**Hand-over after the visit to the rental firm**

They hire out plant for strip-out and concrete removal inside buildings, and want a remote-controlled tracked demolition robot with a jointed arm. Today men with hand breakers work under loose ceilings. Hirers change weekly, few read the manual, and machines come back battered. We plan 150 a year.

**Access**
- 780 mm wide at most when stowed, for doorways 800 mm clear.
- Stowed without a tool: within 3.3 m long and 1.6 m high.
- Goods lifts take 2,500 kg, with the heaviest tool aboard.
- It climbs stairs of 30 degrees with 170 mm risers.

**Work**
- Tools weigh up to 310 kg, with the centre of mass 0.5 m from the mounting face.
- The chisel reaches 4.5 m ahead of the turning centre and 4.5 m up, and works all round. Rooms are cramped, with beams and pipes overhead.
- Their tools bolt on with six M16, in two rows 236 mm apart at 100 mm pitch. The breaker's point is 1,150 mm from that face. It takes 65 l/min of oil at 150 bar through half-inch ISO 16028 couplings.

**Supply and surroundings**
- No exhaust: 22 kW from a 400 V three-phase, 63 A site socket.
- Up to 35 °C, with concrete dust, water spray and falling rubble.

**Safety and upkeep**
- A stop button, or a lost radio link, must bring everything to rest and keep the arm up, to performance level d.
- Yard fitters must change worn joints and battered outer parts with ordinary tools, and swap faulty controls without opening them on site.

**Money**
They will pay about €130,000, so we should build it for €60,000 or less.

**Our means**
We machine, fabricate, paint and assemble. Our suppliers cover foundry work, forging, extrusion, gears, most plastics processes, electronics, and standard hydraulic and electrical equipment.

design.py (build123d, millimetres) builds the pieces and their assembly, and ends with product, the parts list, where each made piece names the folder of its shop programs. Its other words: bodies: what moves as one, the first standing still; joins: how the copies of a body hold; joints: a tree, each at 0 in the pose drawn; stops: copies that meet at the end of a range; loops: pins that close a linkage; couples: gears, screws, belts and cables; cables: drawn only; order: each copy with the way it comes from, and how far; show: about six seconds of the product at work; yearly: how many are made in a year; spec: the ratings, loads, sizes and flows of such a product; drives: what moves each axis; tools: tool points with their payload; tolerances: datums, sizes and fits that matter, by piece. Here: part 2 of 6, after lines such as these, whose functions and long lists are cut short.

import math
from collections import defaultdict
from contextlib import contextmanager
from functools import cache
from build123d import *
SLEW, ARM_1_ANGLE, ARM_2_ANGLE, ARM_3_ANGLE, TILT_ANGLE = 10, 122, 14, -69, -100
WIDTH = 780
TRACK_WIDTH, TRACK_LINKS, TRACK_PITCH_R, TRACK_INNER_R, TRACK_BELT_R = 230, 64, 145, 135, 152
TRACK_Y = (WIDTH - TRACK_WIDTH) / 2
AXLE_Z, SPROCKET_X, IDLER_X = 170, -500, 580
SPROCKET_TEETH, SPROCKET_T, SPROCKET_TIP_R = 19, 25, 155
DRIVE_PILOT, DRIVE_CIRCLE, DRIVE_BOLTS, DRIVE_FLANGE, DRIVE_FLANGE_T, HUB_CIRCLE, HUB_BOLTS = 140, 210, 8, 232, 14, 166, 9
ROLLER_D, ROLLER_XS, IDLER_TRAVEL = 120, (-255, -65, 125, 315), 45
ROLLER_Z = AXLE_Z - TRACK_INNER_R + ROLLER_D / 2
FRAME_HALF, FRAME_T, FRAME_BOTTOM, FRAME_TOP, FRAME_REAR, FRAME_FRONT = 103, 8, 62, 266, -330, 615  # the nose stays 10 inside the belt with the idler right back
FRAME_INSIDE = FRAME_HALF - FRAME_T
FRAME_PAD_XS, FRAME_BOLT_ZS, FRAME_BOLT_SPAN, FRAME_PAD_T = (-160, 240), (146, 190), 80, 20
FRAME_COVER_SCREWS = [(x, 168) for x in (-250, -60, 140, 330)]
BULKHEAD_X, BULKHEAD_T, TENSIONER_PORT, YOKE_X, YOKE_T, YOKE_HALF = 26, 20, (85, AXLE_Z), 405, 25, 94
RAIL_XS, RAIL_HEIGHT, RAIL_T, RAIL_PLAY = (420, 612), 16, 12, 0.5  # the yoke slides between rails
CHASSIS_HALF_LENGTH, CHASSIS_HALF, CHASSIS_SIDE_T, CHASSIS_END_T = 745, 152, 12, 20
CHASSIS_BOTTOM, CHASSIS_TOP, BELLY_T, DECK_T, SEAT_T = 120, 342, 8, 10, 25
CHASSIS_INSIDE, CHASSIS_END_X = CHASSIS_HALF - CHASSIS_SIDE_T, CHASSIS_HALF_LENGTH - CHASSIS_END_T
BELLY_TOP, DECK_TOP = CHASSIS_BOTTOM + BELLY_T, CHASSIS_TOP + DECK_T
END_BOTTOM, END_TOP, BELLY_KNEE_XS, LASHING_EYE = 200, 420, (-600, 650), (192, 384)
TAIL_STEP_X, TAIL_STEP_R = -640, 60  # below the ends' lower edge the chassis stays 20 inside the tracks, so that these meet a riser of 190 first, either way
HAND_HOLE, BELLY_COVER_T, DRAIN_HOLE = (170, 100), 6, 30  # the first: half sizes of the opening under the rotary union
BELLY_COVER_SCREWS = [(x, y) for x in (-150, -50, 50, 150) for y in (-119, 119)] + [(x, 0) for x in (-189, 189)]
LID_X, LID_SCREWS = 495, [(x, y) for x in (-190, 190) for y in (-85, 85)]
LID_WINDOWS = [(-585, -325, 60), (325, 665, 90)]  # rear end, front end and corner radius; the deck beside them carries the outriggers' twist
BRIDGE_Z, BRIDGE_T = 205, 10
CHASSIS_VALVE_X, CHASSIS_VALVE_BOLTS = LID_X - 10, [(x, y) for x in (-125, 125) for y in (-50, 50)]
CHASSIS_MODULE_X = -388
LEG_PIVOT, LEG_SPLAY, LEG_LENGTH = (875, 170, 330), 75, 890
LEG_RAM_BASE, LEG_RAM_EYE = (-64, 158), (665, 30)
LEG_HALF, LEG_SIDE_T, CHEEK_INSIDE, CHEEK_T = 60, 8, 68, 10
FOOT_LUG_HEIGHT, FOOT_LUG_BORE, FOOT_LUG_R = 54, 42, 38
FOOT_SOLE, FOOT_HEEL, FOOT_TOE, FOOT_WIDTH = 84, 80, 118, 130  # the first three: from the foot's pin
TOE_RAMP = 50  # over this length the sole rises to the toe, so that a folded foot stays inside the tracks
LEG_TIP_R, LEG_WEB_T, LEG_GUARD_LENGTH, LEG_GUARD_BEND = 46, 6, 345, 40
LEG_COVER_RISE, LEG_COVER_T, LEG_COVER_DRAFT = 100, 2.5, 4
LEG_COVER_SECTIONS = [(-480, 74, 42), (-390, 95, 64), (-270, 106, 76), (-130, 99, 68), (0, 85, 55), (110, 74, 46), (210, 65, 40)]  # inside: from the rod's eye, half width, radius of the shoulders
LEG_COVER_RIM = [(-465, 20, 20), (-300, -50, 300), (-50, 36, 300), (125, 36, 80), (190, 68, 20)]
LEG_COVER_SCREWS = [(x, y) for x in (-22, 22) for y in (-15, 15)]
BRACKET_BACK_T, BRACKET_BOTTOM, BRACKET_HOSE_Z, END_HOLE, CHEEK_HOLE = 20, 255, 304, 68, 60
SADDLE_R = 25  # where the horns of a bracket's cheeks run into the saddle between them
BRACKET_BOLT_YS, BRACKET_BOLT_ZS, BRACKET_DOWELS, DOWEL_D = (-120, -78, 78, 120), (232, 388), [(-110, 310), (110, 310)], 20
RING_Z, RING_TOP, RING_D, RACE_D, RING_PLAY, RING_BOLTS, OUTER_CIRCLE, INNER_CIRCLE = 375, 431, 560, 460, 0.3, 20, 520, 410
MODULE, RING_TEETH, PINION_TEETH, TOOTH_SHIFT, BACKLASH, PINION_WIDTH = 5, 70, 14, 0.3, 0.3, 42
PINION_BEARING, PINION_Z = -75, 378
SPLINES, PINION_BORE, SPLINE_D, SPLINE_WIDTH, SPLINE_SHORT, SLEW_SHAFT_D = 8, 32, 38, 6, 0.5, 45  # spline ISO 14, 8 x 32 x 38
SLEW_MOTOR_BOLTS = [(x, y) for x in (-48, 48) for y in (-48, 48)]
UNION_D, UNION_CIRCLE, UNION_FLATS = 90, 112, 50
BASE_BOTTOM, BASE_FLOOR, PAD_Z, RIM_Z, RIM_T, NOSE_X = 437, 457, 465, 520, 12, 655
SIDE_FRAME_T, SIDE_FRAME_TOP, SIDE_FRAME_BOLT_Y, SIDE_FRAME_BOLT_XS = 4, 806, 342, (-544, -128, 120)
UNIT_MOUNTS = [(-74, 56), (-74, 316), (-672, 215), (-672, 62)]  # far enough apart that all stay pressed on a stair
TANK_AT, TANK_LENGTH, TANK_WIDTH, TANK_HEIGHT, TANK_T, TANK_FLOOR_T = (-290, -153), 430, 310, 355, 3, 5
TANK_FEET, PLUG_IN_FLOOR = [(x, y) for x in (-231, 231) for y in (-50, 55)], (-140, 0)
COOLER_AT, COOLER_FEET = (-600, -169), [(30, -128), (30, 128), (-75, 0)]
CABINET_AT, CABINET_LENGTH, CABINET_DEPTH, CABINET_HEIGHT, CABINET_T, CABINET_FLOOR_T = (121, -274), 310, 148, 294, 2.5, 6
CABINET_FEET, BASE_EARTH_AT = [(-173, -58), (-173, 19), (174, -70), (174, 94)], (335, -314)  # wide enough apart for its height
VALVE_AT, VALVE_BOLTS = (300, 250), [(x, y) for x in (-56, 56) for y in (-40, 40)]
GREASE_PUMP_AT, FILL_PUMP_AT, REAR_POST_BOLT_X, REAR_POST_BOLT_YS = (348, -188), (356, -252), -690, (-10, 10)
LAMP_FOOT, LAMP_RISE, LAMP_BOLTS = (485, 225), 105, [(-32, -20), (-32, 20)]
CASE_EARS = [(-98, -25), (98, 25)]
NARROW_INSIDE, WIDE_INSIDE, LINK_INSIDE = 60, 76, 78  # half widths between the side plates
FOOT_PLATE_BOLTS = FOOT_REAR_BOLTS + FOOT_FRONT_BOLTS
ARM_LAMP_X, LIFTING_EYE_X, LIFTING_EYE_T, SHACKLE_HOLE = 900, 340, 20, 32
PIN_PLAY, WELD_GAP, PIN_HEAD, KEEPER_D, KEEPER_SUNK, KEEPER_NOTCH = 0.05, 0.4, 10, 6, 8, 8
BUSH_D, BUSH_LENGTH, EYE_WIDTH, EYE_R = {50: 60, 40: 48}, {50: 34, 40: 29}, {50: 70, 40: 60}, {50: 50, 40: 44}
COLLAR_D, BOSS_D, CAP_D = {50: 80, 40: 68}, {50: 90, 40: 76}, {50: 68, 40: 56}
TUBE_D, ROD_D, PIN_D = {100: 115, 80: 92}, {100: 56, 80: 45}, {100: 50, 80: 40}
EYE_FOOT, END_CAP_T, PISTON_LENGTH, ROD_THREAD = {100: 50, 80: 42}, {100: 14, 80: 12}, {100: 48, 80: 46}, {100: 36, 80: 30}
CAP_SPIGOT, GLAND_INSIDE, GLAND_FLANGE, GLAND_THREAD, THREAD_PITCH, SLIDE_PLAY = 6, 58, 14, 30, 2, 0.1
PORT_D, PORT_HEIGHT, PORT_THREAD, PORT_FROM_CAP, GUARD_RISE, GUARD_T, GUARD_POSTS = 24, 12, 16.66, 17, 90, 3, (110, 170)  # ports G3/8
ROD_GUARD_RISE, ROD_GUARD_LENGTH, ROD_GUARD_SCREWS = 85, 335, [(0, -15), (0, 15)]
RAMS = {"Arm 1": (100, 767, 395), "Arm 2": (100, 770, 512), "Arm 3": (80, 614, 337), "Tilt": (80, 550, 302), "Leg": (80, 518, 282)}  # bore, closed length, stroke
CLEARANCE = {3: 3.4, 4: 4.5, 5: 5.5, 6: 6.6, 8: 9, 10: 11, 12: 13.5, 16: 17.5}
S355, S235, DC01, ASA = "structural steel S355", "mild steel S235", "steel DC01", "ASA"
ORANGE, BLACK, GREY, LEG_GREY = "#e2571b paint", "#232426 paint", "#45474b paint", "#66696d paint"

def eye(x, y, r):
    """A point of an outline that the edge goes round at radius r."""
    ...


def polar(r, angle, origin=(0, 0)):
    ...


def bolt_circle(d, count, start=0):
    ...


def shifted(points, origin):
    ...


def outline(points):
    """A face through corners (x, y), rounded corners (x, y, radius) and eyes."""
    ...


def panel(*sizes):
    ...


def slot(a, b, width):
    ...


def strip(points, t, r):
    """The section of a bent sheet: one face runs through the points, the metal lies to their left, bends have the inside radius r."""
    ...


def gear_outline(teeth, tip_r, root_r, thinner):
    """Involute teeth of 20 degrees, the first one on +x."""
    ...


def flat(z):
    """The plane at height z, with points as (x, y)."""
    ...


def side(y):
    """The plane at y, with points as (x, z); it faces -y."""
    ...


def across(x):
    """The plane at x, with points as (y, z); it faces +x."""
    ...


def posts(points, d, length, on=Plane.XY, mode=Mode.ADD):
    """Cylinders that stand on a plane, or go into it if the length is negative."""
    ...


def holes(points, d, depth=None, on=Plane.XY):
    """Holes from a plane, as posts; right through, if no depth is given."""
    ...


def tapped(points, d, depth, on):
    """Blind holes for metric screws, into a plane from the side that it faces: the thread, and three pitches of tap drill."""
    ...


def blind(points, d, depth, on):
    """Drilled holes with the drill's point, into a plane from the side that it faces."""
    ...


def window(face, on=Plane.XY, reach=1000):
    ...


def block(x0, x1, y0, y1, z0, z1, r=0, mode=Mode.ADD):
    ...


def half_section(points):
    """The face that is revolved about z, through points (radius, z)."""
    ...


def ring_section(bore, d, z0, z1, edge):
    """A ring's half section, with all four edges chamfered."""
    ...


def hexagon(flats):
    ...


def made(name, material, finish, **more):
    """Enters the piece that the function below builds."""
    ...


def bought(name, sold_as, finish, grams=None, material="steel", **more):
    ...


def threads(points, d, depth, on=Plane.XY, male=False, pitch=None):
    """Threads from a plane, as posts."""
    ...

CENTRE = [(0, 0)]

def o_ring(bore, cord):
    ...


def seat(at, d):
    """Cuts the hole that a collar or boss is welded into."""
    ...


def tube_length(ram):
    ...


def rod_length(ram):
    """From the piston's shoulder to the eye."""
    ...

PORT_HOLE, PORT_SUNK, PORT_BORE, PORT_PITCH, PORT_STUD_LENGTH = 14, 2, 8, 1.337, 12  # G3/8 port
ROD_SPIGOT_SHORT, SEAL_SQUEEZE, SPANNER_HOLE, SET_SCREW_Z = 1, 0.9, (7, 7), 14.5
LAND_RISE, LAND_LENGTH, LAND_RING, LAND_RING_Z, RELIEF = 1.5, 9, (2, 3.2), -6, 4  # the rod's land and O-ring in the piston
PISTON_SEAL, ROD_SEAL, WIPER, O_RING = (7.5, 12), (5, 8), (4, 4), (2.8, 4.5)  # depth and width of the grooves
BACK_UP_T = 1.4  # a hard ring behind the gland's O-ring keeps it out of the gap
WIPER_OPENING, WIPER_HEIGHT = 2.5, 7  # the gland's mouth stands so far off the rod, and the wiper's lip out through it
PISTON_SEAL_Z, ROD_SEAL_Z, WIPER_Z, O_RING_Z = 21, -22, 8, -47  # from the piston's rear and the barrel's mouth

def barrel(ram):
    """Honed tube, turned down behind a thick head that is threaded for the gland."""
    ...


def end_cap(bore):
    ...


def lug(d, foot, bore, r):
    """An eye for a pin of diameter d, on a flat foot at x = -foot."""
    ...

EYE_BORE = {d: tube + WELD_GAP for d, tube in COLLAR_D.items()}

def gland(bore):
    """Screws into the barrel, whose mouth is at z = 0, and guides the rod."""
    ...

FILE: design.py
def piston(bore):
    """Its rear face is at z = 0. Both ends are relieved, so that oil gets behind it at the ends of the stroke."""
    r, length, inner = (bore - SLIDE_PLAY) / 2, PISTON_LENGTH[bore], ROD_THREAD[bore] / 2
    land, thread_end = inner + LAND_RISE + SLIDE_PLAY / 2, piston_thread_length(bore)
    with BuildPart() as part:
        revolve(half_section([(inner, 0), (r - 5, 0), (r - 5, 8), (r, 8), (r, length - 5), (r - 5, length - 5), (r - 5, length),
                              (land + 0.8, length), (land, length - 0.8), (land, thread_end), (inner, thread_end)]), Axis.Z)
        holes([(0, SET_SCREW_Z)], 8, bore, Plane.XZ)
        revolve(Plane.XZ * panel(bore / 2 - PISTON_SEAL[0], r + 1, PISTON_SEAL_Z, PISTON_SEAL_Z + PISTON_SEAL[1]), Axis.Z, mode=Mode.SUBTRACT)
        blind(piston_spanner_holes(bore), *SPANNER_HOLE, Plane((0, 0, 0), x_dir=(1, 0, 0), z_dir=(0, 0, -1)))
    return part.part


def piston_thread_length(bore):
    return PISTON_LENGTH[bore] - LAND_LENGTH - 1


def piston_spanner_holes(bore):
    return bolt_circle((bore - 10 + ROD_THREAD[bore]) / 2, 2)


def rod(ram):
    """Hard-chromed rod, friction-welded to its eye over its whole face. The piston screws against the shoulder at z = 0, and is sealed on the land before it."""
    bore, length = RAMS[ram][0], rod_length(ram)
    r, thread, tip = (ROD_D[bore] - SLIDE_PLAY) / 2, ROD_THREAD[bore] / 2, ROD_SPIGOT_SHORT - PISTON_LENGTH[bore]
    land, thread_end = thread + LAND_RISE, -LAND_LENGTH - RELIEF
    with BuildPart() as part:
        revolve(half_section([(0, tip), (thread - 1.5, tip), (thread, tip + 1.5), (thread, thread_end), (thread - 1.5, thread_end), (thread - 1.5, -LAND_LENGTH), (land, -LAND_LENGTH), (land, 0),
                              (r - 1, 0), (r, 3), (r, length), (0, length)]), Axis.Z)
        revolve(Plane.XZ * panel(land - LAND_RING[0], land + 1, LAND_RING_Z, LAND_RING_Z + LAND_RING[1]), Axis.Z, mode=Mode.SUBTRACT)
    return part.part


def rod_thread(bore):
    return threads(CENTRE, ROD_THREAD[bore], ROD_SPIGOT_SHORT + LAND_LENGTH + RELIEF - PISTON_LENGTH[bore], flat(-LAND_LENGTH - RELIEF), True, THREAD_PITCH)


def seal_ring(bore, d, width):
    with BuildPart() as ring:
        revolve(ring_section(bore, d, 0, width, 0.6), Axis.Z)
    return ring.part


def back_up_ring(bore):
    with BuildPart() as ring:
        revolve(Plane.XZ * panel((bore - SLIDE_PLAY) / 2 - O_RING[0], bore / 2, 0, BACK_UP_T), Axis.Z)
    return ring.part


def wiper(bore):
    """Its heel snaps into the groove; only the lip touches the rod."""
    r, (depth, width) = ROD_D[bore] / 2, WIPER
    with BuildPart() as ring:
        revolve(half_section([(r + 1, 0), (r + depth, 0), (r + depth, width), (r + WIPER_OPENING - 0.2, width), (r + 0.7, WIPER_HEIGHT), (r - 0.5, WIPER_HEIGHT), (r + 1, width - 1)]), Axis.Z)
    return ring.part


@made("Port boss", S355, GREY)
def make_port_boss():
    """Welded into its seat on a barrel; tapped G3/8."""
    with BuildPart() as port:
        posts(CENTRE, PORT_D, PORT_HEIGHT + PORT_SUNK, flat(-PORT_SUNK))
        holes(CENTRE, PORT_THREAD)
    return port.part


VALVE_BODY, VALVE_OUTLET, PILOT_Y = (-42, 18), (-56, 0, 11), 16


@bought("Holding valve", "pilot-operated load-holding valve with 250 bar relief, banjo mounted G3/8 with bonded seals", "zinc steel", 400,
        threads=threads(CENTRE, PORT_THREAD, -PORT_STUD_LENGTH, male=True, pitch=PORT_PITCH))
def make_holding_valve():
    reach, _, rise = VALVE_OUTLET
    with BuildPart() as valve:
        block(*VALVE_BODY, -20, 20, 0, 21, 2)
        extrude(flat(21) * hexagon(22), amount=3)
        extrude(across(VALVE_BODY[0]) * Pos(0, rise) * hexagon(17), amount=reach - VALVE_BODY[0])
        posts(CENTRE, PORT_THREAD, -PORT_STUD_LENGTH)
        holes(CENTRE, PORT_BORE, -PORT_STUD_LENGTH - rise - 5, flat(rise + 5))
        holes([(0, rise)], PORT_BORE - 1, reach, Plane.YZ)
    return valve.part


GUARD_POST_D, GUARD_POST_LENGTH = 20, GUARD_RISE - TUBE_D[80] / 2


@made("Guard post", S355, GREY)
def make_guard_post():
    with BuildPart() as post:
        posts(CENTRE, GUARD_POST_D, GUARD_POST_LENGTH)
        tapped(CENTRE, 8, 16, flat(GUARD_POST_LENGTH))
    return post.part


def guard(crown, bend, skirt, screw_holes):
    """A folded cover along a cylinder, with x along it and z away from its axis. crown: the corners (y, z) of its left half; skirt: the lower edge of its sides."""
    left = [(crown[0][0], -60), *crown]
    start, end = skirt[0][0], skirt[-1][0]
    with BuildPart() as cover:
        extrude(across(start) * strip([(-y, z) for y, z in left] + left[::-1], GUARD_T, bend), amount=end - start, dir=(1, 0, 0))
        window(outline([(start - 1, skirt[0][1]), *skirt[1:-1], (end + 1, skirt[-1][1]), (end + 1, -70), (start - 1, -70)]), Plane.XZ)
        holes(screw_holes, CLEARANCE[8])
    return cover.part


def bevelled(half, rise, bevel):
    return [(half, rise - bevel), (half - bevel, rise)]


GUARD_SCREWS = [(x, 0) for x in GUARD_POSTS]


@made("Leg guard", S235, LEG_GREY)
def make_leg_guard():
    """Over the root of the barrel."""
    return guard([(LEG_HALF + 3, GUARD_RISE)], LEG_GUARD_BEND, [(42, 20), (110, -30, 30), (LEG_GUARD_LENGTH - 50, -30, 60), (LEG_GUARD_LENGTH, 0)], GUARD_SCREWS)


@made("Tilt guard", S235, GREY)
def make_tilt_guard():
    return guard(bevelled(NARROW_INSIDE - 5, GUARD_RISE, 20), 4, [(44, 20), (90, -20, 30), (400, -20, 30), (480, 40, 30), (536, 40)], GUARD_SCREWS)


@made("Rod guard", S235, LEG_GREY)
def make_rod_guard():
    """Rides on the rod's eye, and slides under the barrel's guard."""
    return guard(bevelled(46, ROD_GUARD_RISE, 14), 4, [(-ROD_GUARD_LENGTH, 36), (-20, 36, 20), (14, 58)], ROD_GUARD_SCREWS)


def horned_eye(rise, half, screw_holes):
    """A rod's eye, with a horn that carries a guard."""
    with BuildPart() as part:
        add(make_eye_80())
        extrude(outline([(-22, 30), (22, 30), (half, rise), (-half, rise)]), amount=EYE_WIDTH[40] / 2, both=True)
        holes(CENTRE, EYE_BORE[40])
        tapped(screw_holes, 8, 16, Plane((0, rise, 0), x_dir=(1, 0, 0), z_dir=(0, 1, 0)))
    return part.part


@made("Guard eye", S355, GREY)
def make_guard_eye():
    return horned_eye(ROD_GUARD_RISE, 14, ROD_GUARD_SCREWS)


@made("Cover eye", S355, GREY)
def make_cover_eye():
    return horned_eye(LEG_COVER_RISE, 34, LEG_COVER_SCREWS)


@made("Arm 1 barrel", S355, GREY, threads=threads(CENTRE, 100 + 2 * THREAD_PITCH, -GLAND_THREAD, flat(tube_length("Arm 1")), pitch=THREAD_PITCH))
def make_arm_1_barrel():
    return barrel("Arm 1")


@made("Arm 1 rod", S355, "chrome", threads=rod_thread(100))
def make_arm_1_rod():
    return rod("Arm 1")


@made("Arm 2 barrel", S355, GREY, threads=threads(CENTRE, 100 + 2 * THREAD_PITCH, -GLAND_THREAD, flat(tube_length("Arm 2")), pitch=THREAD_PITCH))
def make_arm_2_barrel():
    return barrel("Arm 2")


@made("Arm 2 rod", S355, "chrome", threads=rod_thread(100))
def make_arm_2_rod():
    return rod("Arm 2")


@made("Arm 3 barrel", S355, GREY, threads=threads(CENTRE, 80 + 2 * THREAD_PITCH, -GLAND_THREAD, flat(tube_length("Arm 3")), pitch=THREAD_PITCH))
def make_arm_3_barrel():
    return barrel("Arm 3")


@made("Arm 3 rod", S355, "chrome", threads=rod_thread(80))
def make_arm_3_rod():
    return rod("Arm 3")


@made("Tilt barrel", S355, GREY, threads=threads(CENTRE, 80 + 2 * THREAD_PITCH, -GLAND_THREAD, flat(tube_length("Tilt")), pitch=THREAD_PITCH))
def make_tilt_barrel():
    return barrel("Tilt")


@made("Tilt rod", S355, "chrome", threads=rod_thread(80))
def make_tilt_rod():
    return rod("Tilt")


@made("Leg barrel", S355, GREY, threads=threads(CENTRE, 80 + 2 * THREAD_PITCH, -GLAND_THREAD, flat(tube_length("Leg")), pitch=THREAD_PITCH))
def make_leg_barrel():
    return barrel("Leg")


@made("Leg rod", S355, "chrome", threads=rod_thread(80))
def make_leg_rod():
    return rod("Leg")


@made("End cap 100", S355, GREY)
def make_end_cap_100():
    return end_cap(100)


@made("Eye 100", S355, GREY)
def make_eye_100():
    return lug(50, EYE_FOOT[100], EYE_BORE[50], EYE_R[50])


@made("Gland 100", "ductile iron", "blackened steel", threads=threads(CENTRE, 100 + 2 * THREAD_PITCH, 4 - GLAND_THREAD, flat(-4), True, THREAD_PITCH))
def make_gland_100():
    return gland(100)


@made("Piston 100", "ductile iron", "ductile iron", threads=threads(CENTRE, ROD_THREAD[100], piston_thread_length(100), pitch=THREAD_PITCH))
def make_piston_100():
    return piston(100)


@bought("Piston seal 100", "piston seal 100x85x12, NBR with guide rings", "black rubber", 25, "rubber NBR")
def make_piston_seal_100():
    return seal_ring(100 - 2 * PISTON_SEAL[0], 100 + 2 * SEAL_SQUEEZE, PISTON_SEAL[1])


@bought("Rod seal 100", "rod seal 56x66x8, NBR", "black rubber", 8, "rubber NBR")
def make_rod_seal_100():
    return seal_ring(ROD_D[100] - 2 * SEAL_SQUEEZE, ROD_D[100] + 2 * ROD_SEAL[0], ROD_SEAL[1])


@bought("Wiper 100", "wiper 56x64x4/7, NBR", "black rubber", 3, "rubber NBR")
def make_wiper_100():
    return wiper(100)


@bought("Gland ring 100", "O-ring 94x3.5 NBR", "black rubber", 3, "rubber NBR")
def make_gland_ring_100():
    return o_ring(94, 3.5)


@bought("Back-up ring 100", "back-up ring 94.4x100x1.4, NBR 90 Shore", "black rubber", 1.5, "rubber NBR")
def make_back_up_ring_100():
    return back_up_ring(100)


@bought("Piston ring 100", "O-ring 35x2.5 NBR", "black rubber", 0.6, "rubber NBR")
def make_piston_ring_100():
    return o_ring(35, 2.5)


@made("End cap 80", S355, GREY)
def make_end_cap_80():
    return end_cap(80)


@made("Eye 80", S355, GREY)
def make_eye_80():
    return lug(40, EYE_FOOT[80], EYE_BORE[40], EYE_R[40])


@made("Gland 80", "ductile iron", "blackened steel", threads=threads(CENTRE, 80 + 2 * THREAD_PITCH, 4 - GLAND_THREAD, flat(-4), True, THREAD_PITCH))
def make_gland_80():
    return gland(80)


@made("Piston 80", "ductile iron", "ductile iron", threads=threads(CENTRE, ROD_THREAD[80], piston_thread_length(80), pitch=THREAD_PITCH))
def make_piston_80():
    return piston(80)


@bought("Piston seal 80", "piston seal 80x65x12, NBR with guide rings", "black rubber", 20, "rubber NBR")
def make_piston_seal_80():
    return seal_ring(80 - 2 * PISTON_SEAL[0], 80 + 2 * SEAL_SQUEEZE, PISTON_SEAL[1])


@bought("Rod seal 80", "rod seal 45x55x8, NBR", "black rubber", 8, "rubber NBR")
def make_rod_seal_80():
    return seal_ring(ROD_D[80] - 2 * SEAL_SQUEEZE, ROD_D[80] + 2 * ROD_SEAL[0], ROD_SEAL[1])


@bought("Wiper 80", "wiper 45x53x4/7, NBR", "black rubber", 3, "rubber NBR")
def make_wiper_80():
    return wiper(80)


@bought("Gland ring 80", "O-ring 74x3.5 NBR", "black rubber", 3, "rubber NBR")
def make_gland_ring_80():
    return o_ring(74, 3.5)


@bought("Back-up ring 80", "back-up ring 74.4x80x1.4, NBR 90 Shore", "black rubber", 1.2, "rubber NBR")
def make_back_up_ring_80():
    return back_up_ring(80)


@bought("Piston ring 80", "O-ring 29x2.5 NBR", "black rubber", 0.6, "rubber NBR")
def make_piston_ring_80():
    return o_ring(29, 2.5)


# ---------------------------------------------------------------- Chassis, welded

FRAME_BOLTS = [(x + dx, z) for x in FRAME_PAD_XS for dx in (-FRAME_BOLT_SPAN / 2, FRAME_BOLT_SPAN / 2) for z in FRAME_BOLT_ZS]
DRIVE_HOLES = bolt_circle(DRIVE_CIRCLE, DRIVE_BOLTS, 180 / DRIVE_BOLTS)


@made("Chassis side", S355, BLACK)
def make_chassis_side():
    with BuildPart() as plate:
        extrude(outline([(-CHASSIS_END_X, END_BOTTOM), (TAIL_STEP_X, END_BOTTOM, TAIL_STEP_R), eye(SPROCKET_X, AXLE_Z, DRIVE_FLANGE / 2 + 6), (SPROCKET_X + 135, CHASSIS_BOTTOM, 40), (BELLY_KNEE_XS[1], CHASSIS_BOTTOM, 20),
                         (CHASSIS_END_X, END_BOTTOM), (CHASSIS_END_X, CHASSIS_TOP), (-CHASSIS_END_X, CHASSIS_TOP)]), amount=CHASSIS_SIDE_T)
        holes([(SPROCKET_X, AXLE_Z)], DRIVE_PILOT + 0.5)
        holes(shifted(DRIVE_HOLES, (SPROCKET_X, AXLE_Z)), 10)
        holes([TENSIONER_PORT], 24)
    return plate.part


LOWER_BRACKET_BOLTS, UPPER_BRACKET_BOLTS = ([(y, z) for y in BRACKET_BOLT_YS] for z in BRACKET_BOLT_ZS)


@made("Chassis end", S355, BLACK)
def make_chassis_end():
    """Carries an outrigger bracket: screwed from the front below, and from behind above the deck. Its ears are the lashing points."""
    ear, edge = END_TOP - LASHING_EYE[1], CHASSIS_HALF + 6
    with BuildPart() as plate:
        extrude(outline([(-edge, END_BOTTOM, 8), (edge, END_BOTTOM, 8), (edge, CHASSIS_TOP - 20, 20), eye(*LASHING_EYE, ear), eye(-LASHING_EYE[0], LASHING_EYE[1], ear), (-edge, CHASSIS_TOP - 20, 20)]), amount=CHASSIS_END_T)
        holes(LOWER_BRACKET_BOLTS, 16)
        holes(UPPER_BRACKET_BOLTS, CLEARANCE[16])
        holes(BRACKET_DOWELS, DOWEL_D)
        holes([(0, BRACKET_HOSE_Z)], END_HOLE)
        holes([(hand * LASHING_EYE[0], LASHING_EYE[1]) for hand in (1, -1)], SHACKLE_HOLE)
    return plate.part


@made("Belly plate", S355, BLACK)
def make_belly_plate():
    with BuildPart() as plate:
        section = strip([(-CHASSIS_END_X, END_BOTTOM), (TAIL_STEP_X, END_BOTTOM), *[(x, CHASSIS_BOTTOM) for x in BELLY_KNEE_XS], (CHASSIS_END_X, END_BOTTOM)], BELLY_T, 20)
        extrude(Plane.XZ * section, amount=CHASSIS_INSIDE, both=True)
        holes(shifted(CHASSIS_VALVE_BOLTS, (CHASSIS_VALVE_X, 0)), 8)
        holes([(CHASSIS_MODULE_X + y, -x) for x, y in CASE_EARS], 6)
        holes([(-520, 0), (320, 0)], DRAIN_HOLE)
        window(panel(-HAND_HOLE[0], HAND_HOLE[0], -HAND_HOLE[1], HAND_HOLE[1], 40))
        holes(BELLY_COVER_SCREWS, 8)
    return plate.part


@made("Belly cover", S355, BLACK)
def make_belly_cover():
    """Goes on when the hoses are tight on the union's spindle."""
    x, y = (half + 36 for half in HAND_HOLE)
    with BuildPart() as plate:
        extrude(panel(-x, x, -y, y, 40), amount=BELLY_COVER_T)
        holes(BELLY_COVER_SCREWS, CLEARANCE[8])
        holes(CENTRE, DRAIN_HOLE)
    return plate.part


@made("Deck plate", S355, BLACK)
def make_deck_plate():
    with BuildPart() as plate:
        extrude(panel(-CHASSIS_END_X, CHASSIS_END_X, 6 - CHASSIS_HALF, CHASSIS_HALF - 6), amount=DECK_T)
        window(panel(-165, 165, -115, 115, 80))
        for rear, front, r in LID_WINDOWS:
            window(panel(rear, front, -110, 110, r))
        for x in (-LID_X, LID_X):
            holes(shifted(LID_SCREWS, (x, 0)), 8)
    return plate.part


INNER_RING_HOLES, OUTER_RING_HOLES = bolt_circle(INNER_CIRCLE, RING_BOLTS), bolt_circle(OUTER_CIRCLE, RING_BOLTS)
SEAT_RECESS, SEAT_RECESS_D = DECK_TOP + SEAT_T - RING_Z, RACE_D - 1 + RING_PLAY
SEAT_D, SEAT_BORE = RACE_D + 16, 356  # a ring spanner on the outer ring's nuts passes outside it
SEAT_CLAMP_HOLES = [polar(INNER_CIRCLE / 2, angle) for angle in (45, 135, 225, 315)]  # they hold it on the mill, and the ring covers them


@made("Ring seat", S355, BLACK)
def make_ring_seat():
    """Faced after welding; its recess centres the slewing ring."""
    with BuildPart() as plate:
        posts(CENTRE, SEAT_D, SEAT_T)
        holes(CENTRE, SEAT_BORE)
        holes(CENTRE, SEAT_RECESS_D, -SEAT_RECESS, flat(SEAT_T))
        holes(INNER_RING_HOLES, 16)
        holes(SEAT_CLAMP_HOLES, 8)
    return plate.part


@made("Seat floor", S235, BLACK)
def make_seat_floor():
    """Closes the seat's bore where it overhangs the deck, and keeps the tracks' grit from the teeth."""
    with BuildPart() as plate:
        posts(CENTRE, SEAT_BORE - WELD_GAP, 3)
        holes(CENTRE, 200)
    return plate.part

@made("Frame pad", S355, BLACK)
def make_frame_pad():
    with BuildPart() as plate:
        extrude(panel(-66, 66, FRAME_BOLT_ZS[0] - 20, FRAME_BOLT_ZS[1] + 50, 10), amount=FRAME_PAD_T)
        holes([(x, z) for x in (-FRAME_BOLT_SPAN / 2, FRAME_BOLT_SPAN / 2) for z in FRAME_BOLT_ZS], 16)
    return plate.part


@made("Union bridge", S355, BLACK)
def make_union_bridge():
    """Keeps the rotary union's spindle from turning."""
    with BuildPart() as plate:
        extrude(panel(-40, 40, -CHASSIS_INSIDE, CHASSIS_INSIDE), amount=BRIDGE_T)
        window(panel(-UNION_FLATS / 2 - 0.3, UNION_FLATS / 2 + 0.3, -40, 40, 5))
    return plate.part


@made("Chassis lid", S235, BLACK)
def make_chassis_lid():
    with BuildPart() as plate:
        extrude(panel(-208, 208, -132, 132, 20), amount=3)
        holes(LID_SCREWS, CLEARANCE[8])
    return plate.part


CHASSIS_SECTIONS, CHASSIS_INLET_X, CARTRIDGE_D, CARTRIDGE_LENGTH = range(-90, 91, 36), -110, 20, 14
CARTRIDGE_SEAT = Plane((CHASSIS_INLET_X, 0, 27), x_dir=(0, 1, 0), z_dir=(-1, 0, 0))


@bought("Chassis valve", "valve block, 6 sections, 12 coils 24 V 0.8 A, 250 bar, inlet with a cartridge cavity that feeds two pilot ports", "zinc steel", 19000, "cast iron",
        threads=threads(CENTRE, CARTRIDGE_D, -CARTRIDGE_LENGTH - 3, CARTRIDGE_SEAT, pitch=1.5))
def make_chassis_valve():
    with BuildPart() as valve:
        block(-140, 140, -65, 65, 0, 10, 8)
        for x in CHASSIS_SECTIONS:
            block(x - 17, x + 17, -55, 55, 10, 95, 3)
            posts([(x, 55)], 30, 200, side(100))
            extrude([flat(95) * Pos(x, y) * hexagon(19) for y in (-25, 25)], amount=16)
        block(CHASSIS_INLET_X, -CHASSIS_INLET_X, -45, 45, 10, 88)
        holes(CHASSIS_VALVE_BOLTS, CLEARANCE[8])
        holes(CENTRE, CARTRIDGE_D, -CARTRIDGE_LENGTH - 3, CARTRIDGE_SEAT)
    return valve.part


@bought("Reducing valve", "pressure reducing and relieving cartridge M20x1.5 with seals, 250 bar in, set to 40 bar", "zinc steel", 170,
        threads=threads(CENTRE, CARTRIDGE_D, -CARTRIDGE_LENGTH, male=True, pitch=1.5))
def make_reducing_valve():
    """Feeds both track tensioners."""
    with BuildPart() as valve:
        extrude(hexagon(24), amount=12)
        revolve(half_section([(0, -CARTRIDGE_LENGTH), (CARTRIDGE_D / 2, -CARTRIDGE_LENGTH), (CARTRIDGE_D / 2, 42, 2), (4, 42), (4, 56), (0, 56)]), Axis.Z)
        extrude(flat(42) * hexagon(13), amount=6)
    return valve.part


# ---------------------------------------------------------------- Tracks: y from the middle of the track, toward the machine's left

def link_places():
    """Each link of the track on its pitch line, with z outward; the first lies behind the sprocket."""
    span, bend = IDLER_X - SPROCKET_X, math.pi * TRACK_PITCH_R
    for k in range(TRACK_LINKS):
        far, run = divmod((k * 2 * (span + bend) / TRACK_LINKS + bend / 2) % (2 * (span + bend)), span + bend)
        turn = math.degrees(min(run, bend) / TRACK_PITCH_R)
        yield Pos((SPROCKET_X, IDLER_X)[int(far)], 0, AXLE_Z) * Rot(0, 180 * (1 + far) + turn, 0) * Pos(max(run - bend, 0), 0, TRACK_PITCH_R)


@bought("Track", "rubber track 230x48x64, steel corded", "black rubber", 52000, "rubber NR")
def make_track():
    belt, inner, lug_top, edge = TRACK_BELT_R - TRACK_PITCH_R, TRACK_INNER_R - TRACK_PITCH_R, AXLE_Z - TRACK_PITCH_R, TRACK_WIDTH / 2
    lugs = [Solid.extrude(side(y) * outline([(-16, belt - 3), (16, belt - 3), (10, lug_top), (-10, lug_top)]), (0, width, 0)) for y, width in ((2 - edge, 92), (edge - 94, 92), (-edge + 16, 78), (edge - 94, 78))]
    horns = [Solid.extrude(side(y) * outline([(-11, inner + 3), (11, inner + 3), (6, inner - 22), (-6, inner - 22)]), (0, 15, 0)) for y in (-35, 20)]
    gap = Pos(0, 0, -2) * Box(24, 32, 30)
    places = list(link_places())
    with BuildPart() as track:
        extrude(Plane.XZ * slot((SPROCKET_X, AXLE_Z), (IDLER_X, AXLE_Z), 2 * TRACK_BELT_R), amount=edge, both=True)
        window(slot((SPROCKET_X, AXLE_Z), (IDLER_X, AXLE_Z), 2 * TRACK_INNER_R), Plane.XZ)
        add([at * block for k, at in enumerate(places) for block in (lugs[0 if k % 2 else 2], lugs[3 if k % 2 else 1], *horns)])
        add([at * gap for at in places], mode=Mode.SUBTRACT)
    return track.part


def track_frame(hand):
    """A folded channel. Its inner web is bolted to the chassis, through windows in the outer one."""
    crown = [(FRAME_HALF, FRAME_BOTTOM), (FRAME_HALF, FRAME_TOP - 36), (FRAME_HALF - 36, FRAME_TOP)]
    with BuildPart() as frame:
        extrude(across(FRAME_REAR) * strip(crown + [(-y, z) for y, z in crown[::-1]], FRAME_T, 18), amount=FRAME_FRONT - FRAME_REAR, dir=(1, 0, 0))
        block(IDLER_X - IDLER_TRAVEL - 110, FRAME_FRONT + 40, -38, 38, 200, 300, 20, Mode.SUBTRACT)  # room for the idler and the track's horns
        window(outline([(FRAME_FRONT - 131, FRAME_BOTTOM - 1), (FRAME_FRONT + 1, FRAME_BOTTOM - 1), (FRAME_FRONT + 1, FRAME_BOTTOM + 60)]), Plane.XZ)
        window(slot((IDLER_X - IDLER_TRAVEL - 1, AXLE_Z), (FRAME_FRONT + 20, AXLE_Z), 30), Plane.XZ)  # room for the heads of the idler's screws
        holes([(x, ROLLER_Z) for x in ROLLER_XS], CLEARANCE[16], on=Plane.XZ)
        for x in FRAME_PAD_XS:
            window(panel(x - 62, x + 62, FRAME_BOLT_ZS[0] - 18, FRAME_BOLT_ZS[1] + 18, 14), side(hand * FRAME_HALF), 20)
        holes(FRAME_BOLTS, CLEARANCE[16], 40, side(20 - hand * FRAME_HALF))
        holes([TENSIONER_PORT], 24, on=Plane.XZ)  # inside for the hose, outside for a socket on the release valve
        holes(FRAME_COVER_SCREWS, 8, 40, side(20 + hand * FRAME_HALF))
    return frame.part


@made("Left track frame", S355, BLACK)
def make_left_track_frame():
    return track_frame(1)


@made("Right track frame", S355, BLACK)
def make_right_track_frame():
    return track_frame(-1)


@made("Frame cover", S235, BLACK)
def make_frame_cover():
    with BuildPart() as plate:
        extrude(panel(FRAME_COVER_SCREWS[0][0] - 20, FRAME_COVER_SCREWS[-1][0] + 20, 118, 214, 14), amount=3)
        holes(FRAME_COVER_SCREWS, CLEARANCE[8])
    return plate.part


@made("Bulkhead", S355, BLACK)
def make_bulkhead():
    with BuildPart() as plate:
        extrude(panel(-FRAME_INSIDE, FRAME_INSIDE, AXLE_Z - 60, AXLE_Z + 46), amount=BULKHEAD_T)
        holes([(0, AXLE_Z)], CLEARANCE[16])
    return plate.part


YOKE_END, YOKE_WIDTH, YOKE_BEND = IDLER_X + 32, 60, 38


@made("Idler yoke", S355, BLACK)
def make_idler_yoke():
    with BuildPart() as yoke:
        extrude(strip([(YOKE_END, YOKE_HALF), (YOKE_X, YOKE_HALF), (YOKE_X, -YOKE_HALF), (YOKE_END, -YOKE_HALF)], YOKE_T, YOKE_BEND), amount=YOKE_WIDTH / 2, both=True)
        holes([(IDLER_X, 0)], CLEARANCE[16], on=Plane.XZ)
        holes(CENTRE, CLEARANCE[16], on=Plane.YZ)
    return yoke.part


@made("Idler rail", S355, BLACK)
def make_idler_rail():
    with BuildPart() as rail:
        extrude(panel(*RAIL_XS, -RAIL_HEIGHT / 2, RAIL_HEIGHT / 2, 3), amount=RAIL_T)
    return rail.part


# The reducing valve's 40 bar give 4 kN at the idler, 2 kN a strand. The check valve holds the idler against the drive's pull, and it recoils from 17 kN.
TENSIONER = "hydraulic track tensioner, 36 mm plunger, 4 kN at 40 bar, with check valve, accumulator charged to 170 bar, and a port on each side"
TENSIONER_LENGTH, TENSIONER_ROD_Z = YOKE_X - BULKHEAD_X - BULKHEAD_T, 160
TENSIONER_PORT_Z, TENSIONER_HALF = TENSIONER_PORT[0] - BULKHEAD_X - BULKHEAD_T, 36
TENSIONER_SIDES = [Plane((hand * TENSIONER_HALF, 0, TENSIONER_PORT_Z), z_dir=(hand, 0, 0)) for hand in (1, -1)]


@bought("Tensioner", TENSIONER, BLACK, 5500, threads=threads(CENTRE, 16, 28) + [port for face in TENSIONER_SIDES for port in threads(CENTRE, 10, -12, face, pitch=1)])
def make_tensioner():
    with BuildPart() as body:
        revolve(half_section([(0, 0), (30, 0), (34, 4), (34, 236), (30, 240), (18, 240), (18, TENSIONER_ROD_Z - IDLER_TRAVEL), (0, TENSIONER_ROD_Z - IDLER_TRAVEL)]), Axis.Z)
        posts([(0, 42)], 44, 130, flat(50))
        posts([(0, TENSIONER_PORT_Z)], 20, 2 * TENSIONER_HALF, across(-TENSIONER_HALF))
        holes(CENTRE, 16, 28)
        for face in TENSIONER_SIDES:
            holes(CENTRE, 10, -12, face)
    return body.part


@bought("Release valve", "bleed valve M10x1 with seal and hose nipple, 400 bar", "zinc steel", 30, threads=threads(CENTRE, 10, -9, male=True, pitch=1))
def make_release_valve():
    """Lets the oil out from behind the tensioner's check valve, to take the track off."""
    with BuildPart() as valve:
        extrude(hexagon(14), amount=14)
        extrude(flat(14) * hexagon(10), amount=8)
        revolve(half_section([(0, -9), (5, -9), (5, 14), (2.5, 14), (2.5, 26), (3.25, 28), (2.5, 32), (0, 32)]), Axis.Z)
    return valve.part


@bought("Tensioner rod", TENSIONER, "chrome", 1500, threads=threads(CENTRE, 16, -28, flat(TENSIONER_LENGTH)))
def make_tensioner_rod():
    with BuildPart() as part:
        posts(CENTRE, 35.9, TENSIONER_LENGTH - TENSIONER_ROD_Z, flat(TENSIONER_ROD_Z))
        holes(CENTRE, 16, -28, flat(TENSIONER_LENGTH))
    return part.part


def axle(half):
    with BuildPart() as shaft:
        revolve(half_section([(0, -half), (20, -half), (20, 22 - half), (16, 22 - half), (16, half - 22), (20, half - 22), (20, half), (0, half)]), Axis.Z)
        holes(CENTRE, 16, 26, flat(-half))
        holes(CENTRE, 16, -26, flat(half))
    return shaft.part


def axle_threads(half):
    return threads(CENTRE, 16, 26, flat(-half)) + threads(CENTRE, 16, -26, flat(half))


def wheel(half, profile):
    """Runs on an axle of that half length; profile: (radius, z) from one end to the middle."""
    end = half - 22.2
    with BuildPart() as part:
        revolve(half_section([(16.03, -end), *[(r, -min(z, end)) for r, z in profile], *[(r, min(z, end)) for r, z in profile[::-1]], (16.03, end)]), Axis.Z)
    return part.part


ROLLER, IDLER, IDLER_HALF = "track roller 120, sealed, with axle", "idler wheel 270, sealed, with axle", YOKE_HALF - YOKE_T


@bought("Roller axle", ROLLER, "steel", 1200, threads=axle_threads(FRAME_INSIDE))
def make_roller_axle():
    return axle(FRAME_INSIDE)


@bought("Roller", ROLLER, BLACK, 4300)
def make_roller():
    return wheel(FRAME_INSIDE, [(ROLLER_D / 2 - 3, 73), (ROLLER_D / 2, 69), (ROLLER_D / 2, 44), (ROLLER_D / 2 - 6, 40), (31, 38)])


@bought("Idler axle", IDLER, "steel", 1100, threads=axle_threads(IDLER_HALF))
def make_idler_axle():
    return axle(IDLER_HALF)


@bought("Idler", IDLER, BLACK, 13500)
def make_idler():
    return wheel(IDLER_HALF, [(42, 62), (48, 12), (98, 10), (104, 17), (TRACK_INNER_R - 3, 17), (TRACK_INNER_R, 14)])


TRAVEL_DRIVE = "travel drive: piston motor, spring brake and planetary gearbox 36:1, 1.4 kNm"
HUB_FACE = TRACK_Y - SPROCKET_T / 2 - CHASSIS_HALF
HUB_HOLES = bolt_circle(HUB_CIRCLE, HUB_BOLTS)


@bought("Travel motor", TRAVEL_DRIVE, BLACK, 13000, "cast iron")
def make_travel_motor():
    """Its flange is at z = 0, against the chassis; the port block reaches inside."""
    with BuildPart() as case:
        revolve(half_section([(0, -CHASSIS_SIDE_T), (DRIVE_PILOT / 2, -CHASSIS_SIDE_T), (DRIVE_PILOT / 2, 0), (DRIVE_FLANGE / 2, 0), (DRIVE_FLANGE / 2, DRIVE_FLANGE_T), (90, DRIVE_FLANGE_T),
                              (76, 26), (76, 62), (50, 62), (50, 130), (56, 130), (56, 150), (0, 150)]), Axis.Z)
        block(-44, 44, -32, 48, -64, -CHASSIS_SIDE_T, 10)
        extrude([flat(-64) * Pos(x, 14) * hexagon(22) for x in (-22, 22)], amount=-14)
        holes(DRIVE_HOLES, CLEARANCE[10])
    return case.part


@bought("Travel hub", TRAVEL_DRIVE, BLACK, 10500, threads=threads(HUB_HOLES, 10, -16, flat(HUB_FACE)))
def make_travel_hub():
    end = WIDTH / 2 - CHASSIS_HALF - 12
    with BuildPart() as hub:
        revolve(half_section([(50.03, 62.2), (76, 62.2), (76, HUB_FACE - 22), (95, HUB_FACE - 16), (95, HUB_FACE), (DRIVE_PILOT / 2 - 0.02, HUB_FACE), (DRIVE_PILOT / 2 - 0.02, end - 16),
                              (67, end - 14), (67, end - 4), (63, end), (0, end), (0, 151), (57, 151), (57, 129.8), (50.03, 129.8)]), Axis.Z)
        holes(HUB_HOLES, 10, -16, flat(HUB_FACE))
        holes(bolt_circle(112, 8), 9, -3, flat(end))
        extrude([flat(end) * Pos(x, 0) * hexagon(14) for x in (-30, 30)], amount=4)  # oil plugs
    return hub.part


@made("Sprocket", "wear steel 450 HB", BLACK)
def make_sprocket():
    root, pitch = TRACK_INNER_R, 360 / SPROCKET_TEETH
    tooth = [(root - 1, -4.4, 6), (SPROCKET_TIP_R, -1.9, 3), (SPROCKET_TIP_R, 1.9, 3), (root - 1, 4.4, 6)]
    with BuildPart() as wheel:
        extrude(outline([(*polar(r, k * pitch + angle), edge) for k in range(SPROCKET_TEETH) for r, angle, edge in tooth]), amount=SPROCKET_T)
        holes(CENTRE, DRIVE_PILOT)
        holes(HUB_HOLES, CLEARANCE[10])
    return wheel.part


# ---------------------------------------------------------------- Outriggers

def leg_root(hand):
    """The frame of a leg's pivot, with x level and outward, at the front end of the machine."""
    return Pos(LEG_PIVOT[0], hand * LEG_PIVOT[1], LEG_PIVOT[2]) * Rot(0, 0, hand * LEG_SPLAY)


def cheek_x(offset, y):
    """Where a face that lies so far ahead of the leg's middle plane crosses y."""
    return LEG_PIVOT[0] + offset / math.sin(math.radians(LEG_SPLAY)) + (y - LEG_PIVOT[1]) / math.tan(math.radians(LEG_SPLAY))


INNER_CHEEK_X = CHASSIS_HALF_LENGTH + BRACKET_BACK_T
INNER_FLAT = (INNER_CHEEK_X - cheek_x(-CHEEK_INSIDE - CHEEK_T, 0)) * math.tan(math.radians(LEG_SPLAY))
CHEEK_SADDLE, CHEEK_BEND, DIAPHRAGM_HALF, DIAPHRAGM_T, DIAPHRAGM_ZS, DIAPHRAGM_SLOT_X = 440, 24, 80, 8, (261, 400), LEG_PIVOT[0] - 38


def cheek(offset, flat_half):
    """One side of both legs' forks, bent to their splay; offset: its rear face, ahead of the legs' middle planes."""
    wing = [(cheek_x(offset, 300), 300), (cheek_x(offset, flat_half), flat_half)]
    bottom, saddle = BRACKET_BOTTOM - LEG_PIVOT[2], CHEEK_SADDLE - LEG_PIVOT[2]
    scrap = panel(-146, 300, -200, 400) - outline([(-150, bottom - 1), (-40, bottom - 1), eye(0, 0, 60), eye(*LEG_RAM_BASE, 50), (-108, saddle, SADDLE_R), (-150, saddle)])
    middle = LEG_PIVOT[1] - 142 * math.sin(math.radians(LEG_SPLAY)) - offset * math.cos(math.radians(LEG_SPLAY))
    with BuildPart() as plate:
        extrude(flat(BRACKET_BOTTOM) * strip(wing + [(x, -y) for x, y in wing[::-1] if y], CHEEK_T, CHEEK_BEND), amount=400, dir=(0, 0, 1))
        block(700, 1000, -middle, middle, CHEEK_SADDLE, 700, mode=Mode.SUBTRACT)
        for hand in (1, -1):
            plane = Plane(leg_root(hand) * side(-hand * offset).location)
            window(scrap, plane, 16)
            holes([(0, 0), LEG_RAM_BASE], COLLAR_D[40] + WELD_GAP, 32, plane.offset(-16))
        if flat_half:
            holes([(0, BRACKET_HOSE_Z)], CHEEK_HOLE, on=Plane.YZ)
    return plate.part


@made("Inner cheek", S355, GREY)
def make_inner_cheek():
    return cheek(-CHEEK_INSIDE - CHEEK_T, INNER_FLAT)


@made("Outer cheek", S355, GREY)
def make_outer_cheek():
    return cheek(CHEEK_INSIDE, 0)


@made("Bracket diaphragm", S355, GREY)
def make_bracket_diaphragm():
    knee = INNER_FLAT - CHEEK_T * math.tan(math.radians(90 - LEG_SPLAY) / 2)
    left = [(INNER_CHEEK_X + CHEEK_T, knee, CHEEK_BEND), (cheek_x(-CHEEK_INSIDE, DIAPHRAGM_HALF), DIAPHRAGM_HALF, 0), (cheek_x(CHEEK_INSIDE, DIAPHRAGM_HALF), DIAPHRAGM_HALF, 0)]
    with BuildPart() as plate:
        extrude(outline([*left, (cheek_x(CHEEK_INSIDE, 0), 0, CHEEK_BEND + CHEEK_T), *[(x, -y, r) for x, y, r in left[::-1]]]), amount=DIAPHRAGM_T)
        window(slot((DIAPHRAGM_SLOT_X, -20), (DIAPHRAGM_SLOT_X, 20), 70))
    return plate.part


BRACKET_WEB_Y, BRACKET_WEB_T, GUSSET_TIP_Y = 134, 10, 80


@made("Bracket web", S355, GREY)
def make_bracket_web():
    """With the gussets it closes the wedge between back plate and inner cheek to a box, which takes the legs' twist. It is drawn on the left."""
    with BuildPart() as plate:
        extrude(panel(INNER_CHEEK_X, cheek_x(-CHEEK_INSIDE - CHEEK_T, BRACKET_WEB_Y), BRACKET_BOTTOM, END_TOP - 6), amount=BRACKET_WEB_T)
    return plate.part


@made("Bracket gusset", S355, GREY)
def make_bracket_gusset():
    """Lies in line with a diaphragm."""
    ys = (GUSSET_TIP_Y, BRACKET_WEB_Y)
    with BuildPart() as plate:
        extrude(outline([(INNER_CHEEK_X, y) for y in ys] + [(cheek_x(-CHEEK_INSIDE - CHEEK_T, y), y) for y in ys[::-1]]), amount=DIAPHRAGM_T / 2, both=True)
    return plate.part


@made("Bracket back", S355, GREY)
def make_bracket_back():
    with BuildPart() as plate:
        extrude(panel(-150, 150, END_BOTTOM + 2, END_TOP, 14), amount=BRACKET_BACK_T)
        holes(LOWER_BRACKET_BOLTS, CLEARANCE[16])
        holes(UPPER_BRACKET_BOLTS, 16)
        holes(BRACKET_DOWELS, DOWEL_D)
        holes([(0, BRACKET_HOSE_Z)], END_HOLE + 6)
    return plate.part


@bought("Dowel", f"ISO2338 {DOWEL_D}x40", "steel")
def make_dowel():
    """Two of them take the twist between an outrigger bracket and the chassis; their holes are reamed through both plates at once."""
    with BuildPart() as dowel:
        revolve(half_section([(0, 0), (DOWEL_D / 2 - 2, 0), (DOWEL_D / 2, 2), (DOWEL_D / 2, 38), (DOWEL_D / 2 - 2, 40), (0, 40)]), Axis.Z)
    return dowel.part


def web(points, t, half, radius=None):
    """A plate between two side plates, flat or bent, drawn through points (x, z)."""
    with BuildPart() as plate:
        extrude(Plane.XZ * strip(points, t, radius or 2.5 * t), amount=half, both=True)
    return plate.part


@made("Leg side", S355, LEG_GREY)
def make_leg_side():
    with BuildPart() as plate:
        extrude(outline([eye(0, 0, 56), (70, -86, 60), eye(LEG_LENGTH, 0, LEG_TIP_R), eye(*LEG_RAM_EYE, 48), (330, 76, 300), (150, 38, 120)]), amount=LEG_SIDE_T)
        seat(CENTRE, BOSS_D[40])
        seat([LEG_RAM_EYE, (LEG_LENGTH, 0)], COLLAR_D[40])
    return plate.part


@made("Leg bottom", S355, LEG_GREY)
def make_leg_bottom():
    return web([(75, -77), (LEG_LENGTH - 70, -42)], LEG_WEB_T, LEG_HALF - LEG_SIDE_T)


@made("Leg top", S355, LEG_GREY)
def make_leg_top():
    return web([(LEG_RAM_EYE[0] + 55, 60), (LEG_LENGTH - 30, 39)], LEG_WEB_T, LEG_HALF - LEG_SIDE_T)


def leg_cover_form(out=0):
    """The inside of the leg's cover as a solid, or with out its outside: x along the rod from its eye, z away from the rod."""
    top, foot, lean = LEG_COVER_RISE + out, -70, math.tan(math.radians(LEG_COVER_DRAFT))
    sections = []
    for x, half, shoulder in LEG_COVER_SECTIONS:
        left = [(half + out - lean * foot, foot, 0), (half + out - lean * top, top, shoulder + out)]
        sections.append((across(x) * outline(left + [(-y, z, r) for y, z, r in left[::-1]])).outer_wire())
    return Solid.make_loft(sections)


@made("Leg cover", DC01, LEG_GREY)
def make_leg_cover():
    """One bellied pressing over cylinder and leg, which tapers to the foot. It rides on the rod's eye."""
    with BuildPart() as cover:
        add(leg_cover_form(LEG_COVER_T))
        add(leg_cover_form(), mode=Mode.SUBTRACT)
        extrude(Plane.XZ * outline([(LEG_COVER_RIM[0][0], 150), *LEG_COVER_RIM, (LEG_COVER_RIM[-1][0], 150)]), amount=200, both=True, mode=Mode.INTERSECT)
        holes(LEG_COVER_SCREWS, CLEARANCE[8])
    return cover.part


@made("Foot lug", S355, BLACK)
def make_foot_lug():
    """Loose on its pin, so that the foot finds the ground."""
    return lug(40, FOOT_LUG_HEIGHT, FOOT_LUG_BORE, FOOT_LUG_R)


@made("Foot block", S235, BLACK)
def make_foot_block():
    """Its toe stands up before the leg's tip, and its heel slopes away under the leg."""
    cradle = LEG_TIP_R + 10
    with BuildPart() as foot:
        extrude(outline([(-FOOT_HEEL, -FOOT_SOLE, 8), (FOOT_TOE - TOE_RAMP, -FOOT_SOLE, 12), (FOOT_TOE, 20 - FOOT_SOLE, 12), (FOOT_TOE - 10, 4, 16), (cradle, 4, 6), (cradle, -FOOT_LUG_HEIGHT, 24),
                         (-40, -FOOT_LUG_HEIGHT, 60), (-FOOT_HEEL, -FOOT_LUG_HEIGHT - 8, 5)]), amount=FOOT_WIDTH / 2, both=True)
    return foot.part


# ---------------------------------------------------------------- Slewing ring, its drive and the rotary union

SLEWING_RING = "slewing ring 560, four-point ball bearing with lip seals, 70 inside teeth of module 5, plain holes in both rings"
RING_HEIGHT, BALL_Z, INNER_RING_GRIP, OUTER_RING_GRIP = 46, 403, 29, 40
STUD_END, STUD_LENGTH = 32, 60
PINION_AT = polar(MODULE * (RING_TEETH - PINION_TEETH) / 2, PINION_BEARING)
PINION_TIP_R = MODULE * (PINION_TEETH / 2 + 1 + TOOTH_SHIFT)


@bought("Inner ring", SLEWING_RING, "blackened steel", 19500, "alloy steel 42CrMo4")
def make_inner_ring():
    pitch_r = MODULE * RING_TEETH / 2
    with BuildPart() as ring:
        posts(CENTRE, RACE_D - 1, RING_HEIGHT, flat(RING_Z))
        window(Rot(0, 0, PINION_BEARING + SLEW) * gear_outline(RING_TEETH, pitch_r + MODULE * (1.25 + TOOTH_SHIFT), pitch_r - MODULE * (1 - TOOTH_SHIFT), -BACKLASH))
        revolve(half_section([(RACE_D / 2 - 9.6, BALL_Z), (RACE_D / 2, BALL_Z - 9.6), (RACE_D / 2, BALL_Z + 9.6)]), Axis.Z, mode=Mode.SUBTRACT)
        holes(INNER_RING_HOLES, CLEARANCE[16])
        holes(INNER_RING_HOLES, 26, 30, flat(RING_Z + INNER_RING_GRIP))
    return ring.part


@bought("Outer ring", SLEWING_RING, "blackened steel", 24000, "alloy steel 42CrMo4")
def make_outer_ring():
    bottom, flange, race, step_r = RING_TOP - RING_HEIGHT, RING_TOP - OUTER_RING_GRIP, RACE_D / 2, SEAT_D / 2 + 2
    with BuildPart() as ring:
        revolve(half_section([(race, bottom), (step_r, bottom), (step_r, flange), (RING_D / 2 - 2, flange), (RING_D / 2, flange + 2), (RING_D / 2, RING_TOP - 1), (RING_D / 2 - 1, RING_TOP), (race, RING_TOP),
                              (race, BALL_Z + 9.5), (race - 9.5, BALL_Z), (race, BALL_Z - 9.5)]), Axis.Z)
        holes(OUTER_RING_HOLES, CLEARANCE[16])
    return ring.part


@bought("Ring stud", f"stud DIN 835 M16x{STUD_LENGTH}, 10.9", "zinc steel", 140, threads=threads(CENTRE, 16, STUD_END, male=True) + threads(CENTRE, 16, 38, flat(-STUD_LENGTH), male=True))
def make_ring_stud():
    """Hangs from the base plate. Its nut is under the outer ring, and is slewed to the side to be tightened over the track."""
    with BuildPart() as stud:
        revolve(half_section([(0, -STUD_LENGTH), (7, -STUD_LENGTH), (8, 1 - STUD_LENGTH), (8, STUD_END - 1), (7, STUD_END), (0, STUD_END)]), Axis.Z)
    return stud.part


def spline_corners(bore, d, width):
    """Corners of a straight-sided spline: foot and tip of each flank."""
    flank = [(r, math.degrees(math.asin(width / 2 / r))) for r in (bore / 2, d / 2)]
    return [polar(r, 360 * k / SPLINES + angle) for k in range(SPLINES) for r, angle in [(r, -angle) for r, angle in flank] + flank[::-1]]


PINION_SPLINE = spline_corners(PINION_BORE - 1, SPLINE_D + 0.5, SPLINE_WIDTH + 0.14)  # it centres on its ground bore, and the flanks have room


@made("Pinion", "case-hardening steel 16MnCr5", "steel")
def make_pinion():
    root = PINION_TIP_R - 2.25 * MODULE
    teeth = gear_outline(PINION_TEETH, PINION_TIP_R, root, BACKLASH)
    with BuildPart() as gear:
        extrude(teeth.fillet_2d(0.38 * MODULE, [v for v in teeth.vertices() if math.hypot(v.X, v.Y) < root + 0.01]), amount=PINION_WIDTH)
        holes(CENTRE, PINION_BORE)
        window(outline(PINION_SPLINE))
    return gear.part


SLEW_MOTOR = "orbital hydraulic slew motor 315 cm3 with spring brake and cross-port relief valves, splined shaft on taper rollers for 30 kN of side load, 800 Nm"
SLEW_PILOT, SLEW_FLANGE_T = 100, 16


@bought("Slew motor", SLEW_MOTOR, BLACK, 17000, "cast iron")
def make_slew_motor():
    """Its flange lies on z = 0, the shaft points down."""
    with BuildPart() as motor:
        block(-60, 60, -60, 60, 0, SLEW_FLANGE_T, 10)
        revolve(half_section([(0, -36), (44, -36), (SLEW_PILOT / 2 - 0.05, -10), (SLEW_PILOT / 2 - 0.05, 0), (54, SLEW_FLANGE_T), (54, 110), (46, 116), (46, 235), (42, 240), (0, 240)]), Axis.Z)
        block(-36, 36, -30, 30, 240, 275, 4)
        extrude([flat(275) * Pos(x, 0) * hexagon(24) for x in (-18, 18)], amount=14)
        holes(CENTRE, SLEW_SHAFT_D, 80, flat(-36))
        holes(SLEW_MOTOR_BOLTS, CLEARANCE[12])
    return motor.part


@bought("Slew shaft", SLEW_MOTOR, "steel", 900, threads=threads(CENTRE, 12, 24 - SPLINE_SHORT, flat(SPLINE_SHORT)))
def make_slew_shaft():
    """Splined; it ends short of the pinion's lower face at z = 0, so that the cap clamps the pinion."""
    with BuildPart() as shaft:
        posts(CENTRE, PINION_BORE - 0.02, PINION_WIDTH - SPLINE_SHORT, flat(SPLINE_SHORT))
        extrude(flat(SPLINE_SHORT) * outline(spline_corners(PINION_BORE - 1, SPLINE_D - 0.3, SPLINE_WIDTH)), amount=PINION_WIDTH - SPLINE_SHORT)
        posts(CENTRE, SLEW_SHAFT_D - 0.06, PAD_Z + 40 - PINION_Z - PINION_WIDTH, flat(PINION_WIDTH))
        holes(CENTRE, 12, 24)
    return shaft.part


ROTARY_UNION, UNION_HOLES, UNION_FLANGE_T = "rotary union, 4 oil ways of 250 bar, with slip ring 6 x 10 A", bolt_circle(UNION_CIRCLE, 4, 15), 12


@bought("Union housing", ROTARY_UNION, BLACK, 8000)
def make_union_housing():
    with BuildPart() as housing:
        revolve(half_section([(30, 300), (UNION_D / 2 - 2, 300), (UNION_D / 2, 303), (UNION_D / 2, PAD_Z), (65, PAD_Z), (65, PAD_Z + UNION_FLANGE_T), (43, PAD_Z + UNION_FLANGE_T), (43, 545),
                              (34, 549), (34, 600), (30, 604), (0, 604), (0, 450), (34, 450), (34, 440), (30, 440)]), Axis.Z)
        holes(UNION_HOLES, CLEARANCE[8])
    return housing.part


@bought("Union spindle", ROTARY_UNION, "steel", 4500)
def make_union_spindle():
    with BuildPart() as spindle:
        revolve(half_section([(0, BRIDGE_Z + BRIDGE_T + 5), (40, BRIDGE_Z + BRIDGE_T + 5), (40, 299.8), (29.97, 299.8), (29.97, 440.2), (33.8, 440.2), (33.8, 449.8), (0, 449.8)]), Axis.Z)
        block(-UNION_FLATS / 2, UNION_FLATS / 2, -30, 30, BRIDGE_Z - 8, BRIDGE_Z + BRIDGE_T + 5, 6)
    return spindle.part


# ---------------------------------------------------------------- Base plate, sand-cast

MOUNT_POINTS = {"tank": shifted(TANK_FEET, TANK_AT), "cooler": shifted(COOLER_FEET, COOLER_AT), "cabinet": shifted(CABINET_FEET, CABINET_AT)}
LAMP_POINTS = [p for hand in (1, -1) for p in shifted(LAMP_BOLTS, (LAMP_FOOT[0], hand * LAMP_FOOT[1]))]

BASE_TAPS = {6: [BASE_EARTH_AT],
             8: UNION_HOLES + LAMP_POINTS + [(x, hand * SIDE_FRAME_BOLT_Y) for x in SIDE_FRAME_BOLT_XS for hand in (1, -1)] + [(REAR_POST_BOLT_X, y) for y in REAR_POST_BOLT_YS],
             10: [p for points in MOUNT_POINTS.values() for p in points] + UNIT_MOUNTS + shifted(VALVE_BOLTS, VALVE_AT) + [GREASE_PUMP_AT, FILL_PUMP_AT],
             12: shifted(SLEW_MOTOR_BOLTS, PINION_AT), 16: FOOT_PLATE_BOLTS}
MAIN_PAD_R, FOOT_PAD, RING_SEAT_R = 292, (90, NOSE_X - 22, -156, 156), 226
SEAT_BOSS, HUB = (296, 425), (156, 405)  # radius and underside of the thick middle, which leads the arm's moment into the ring
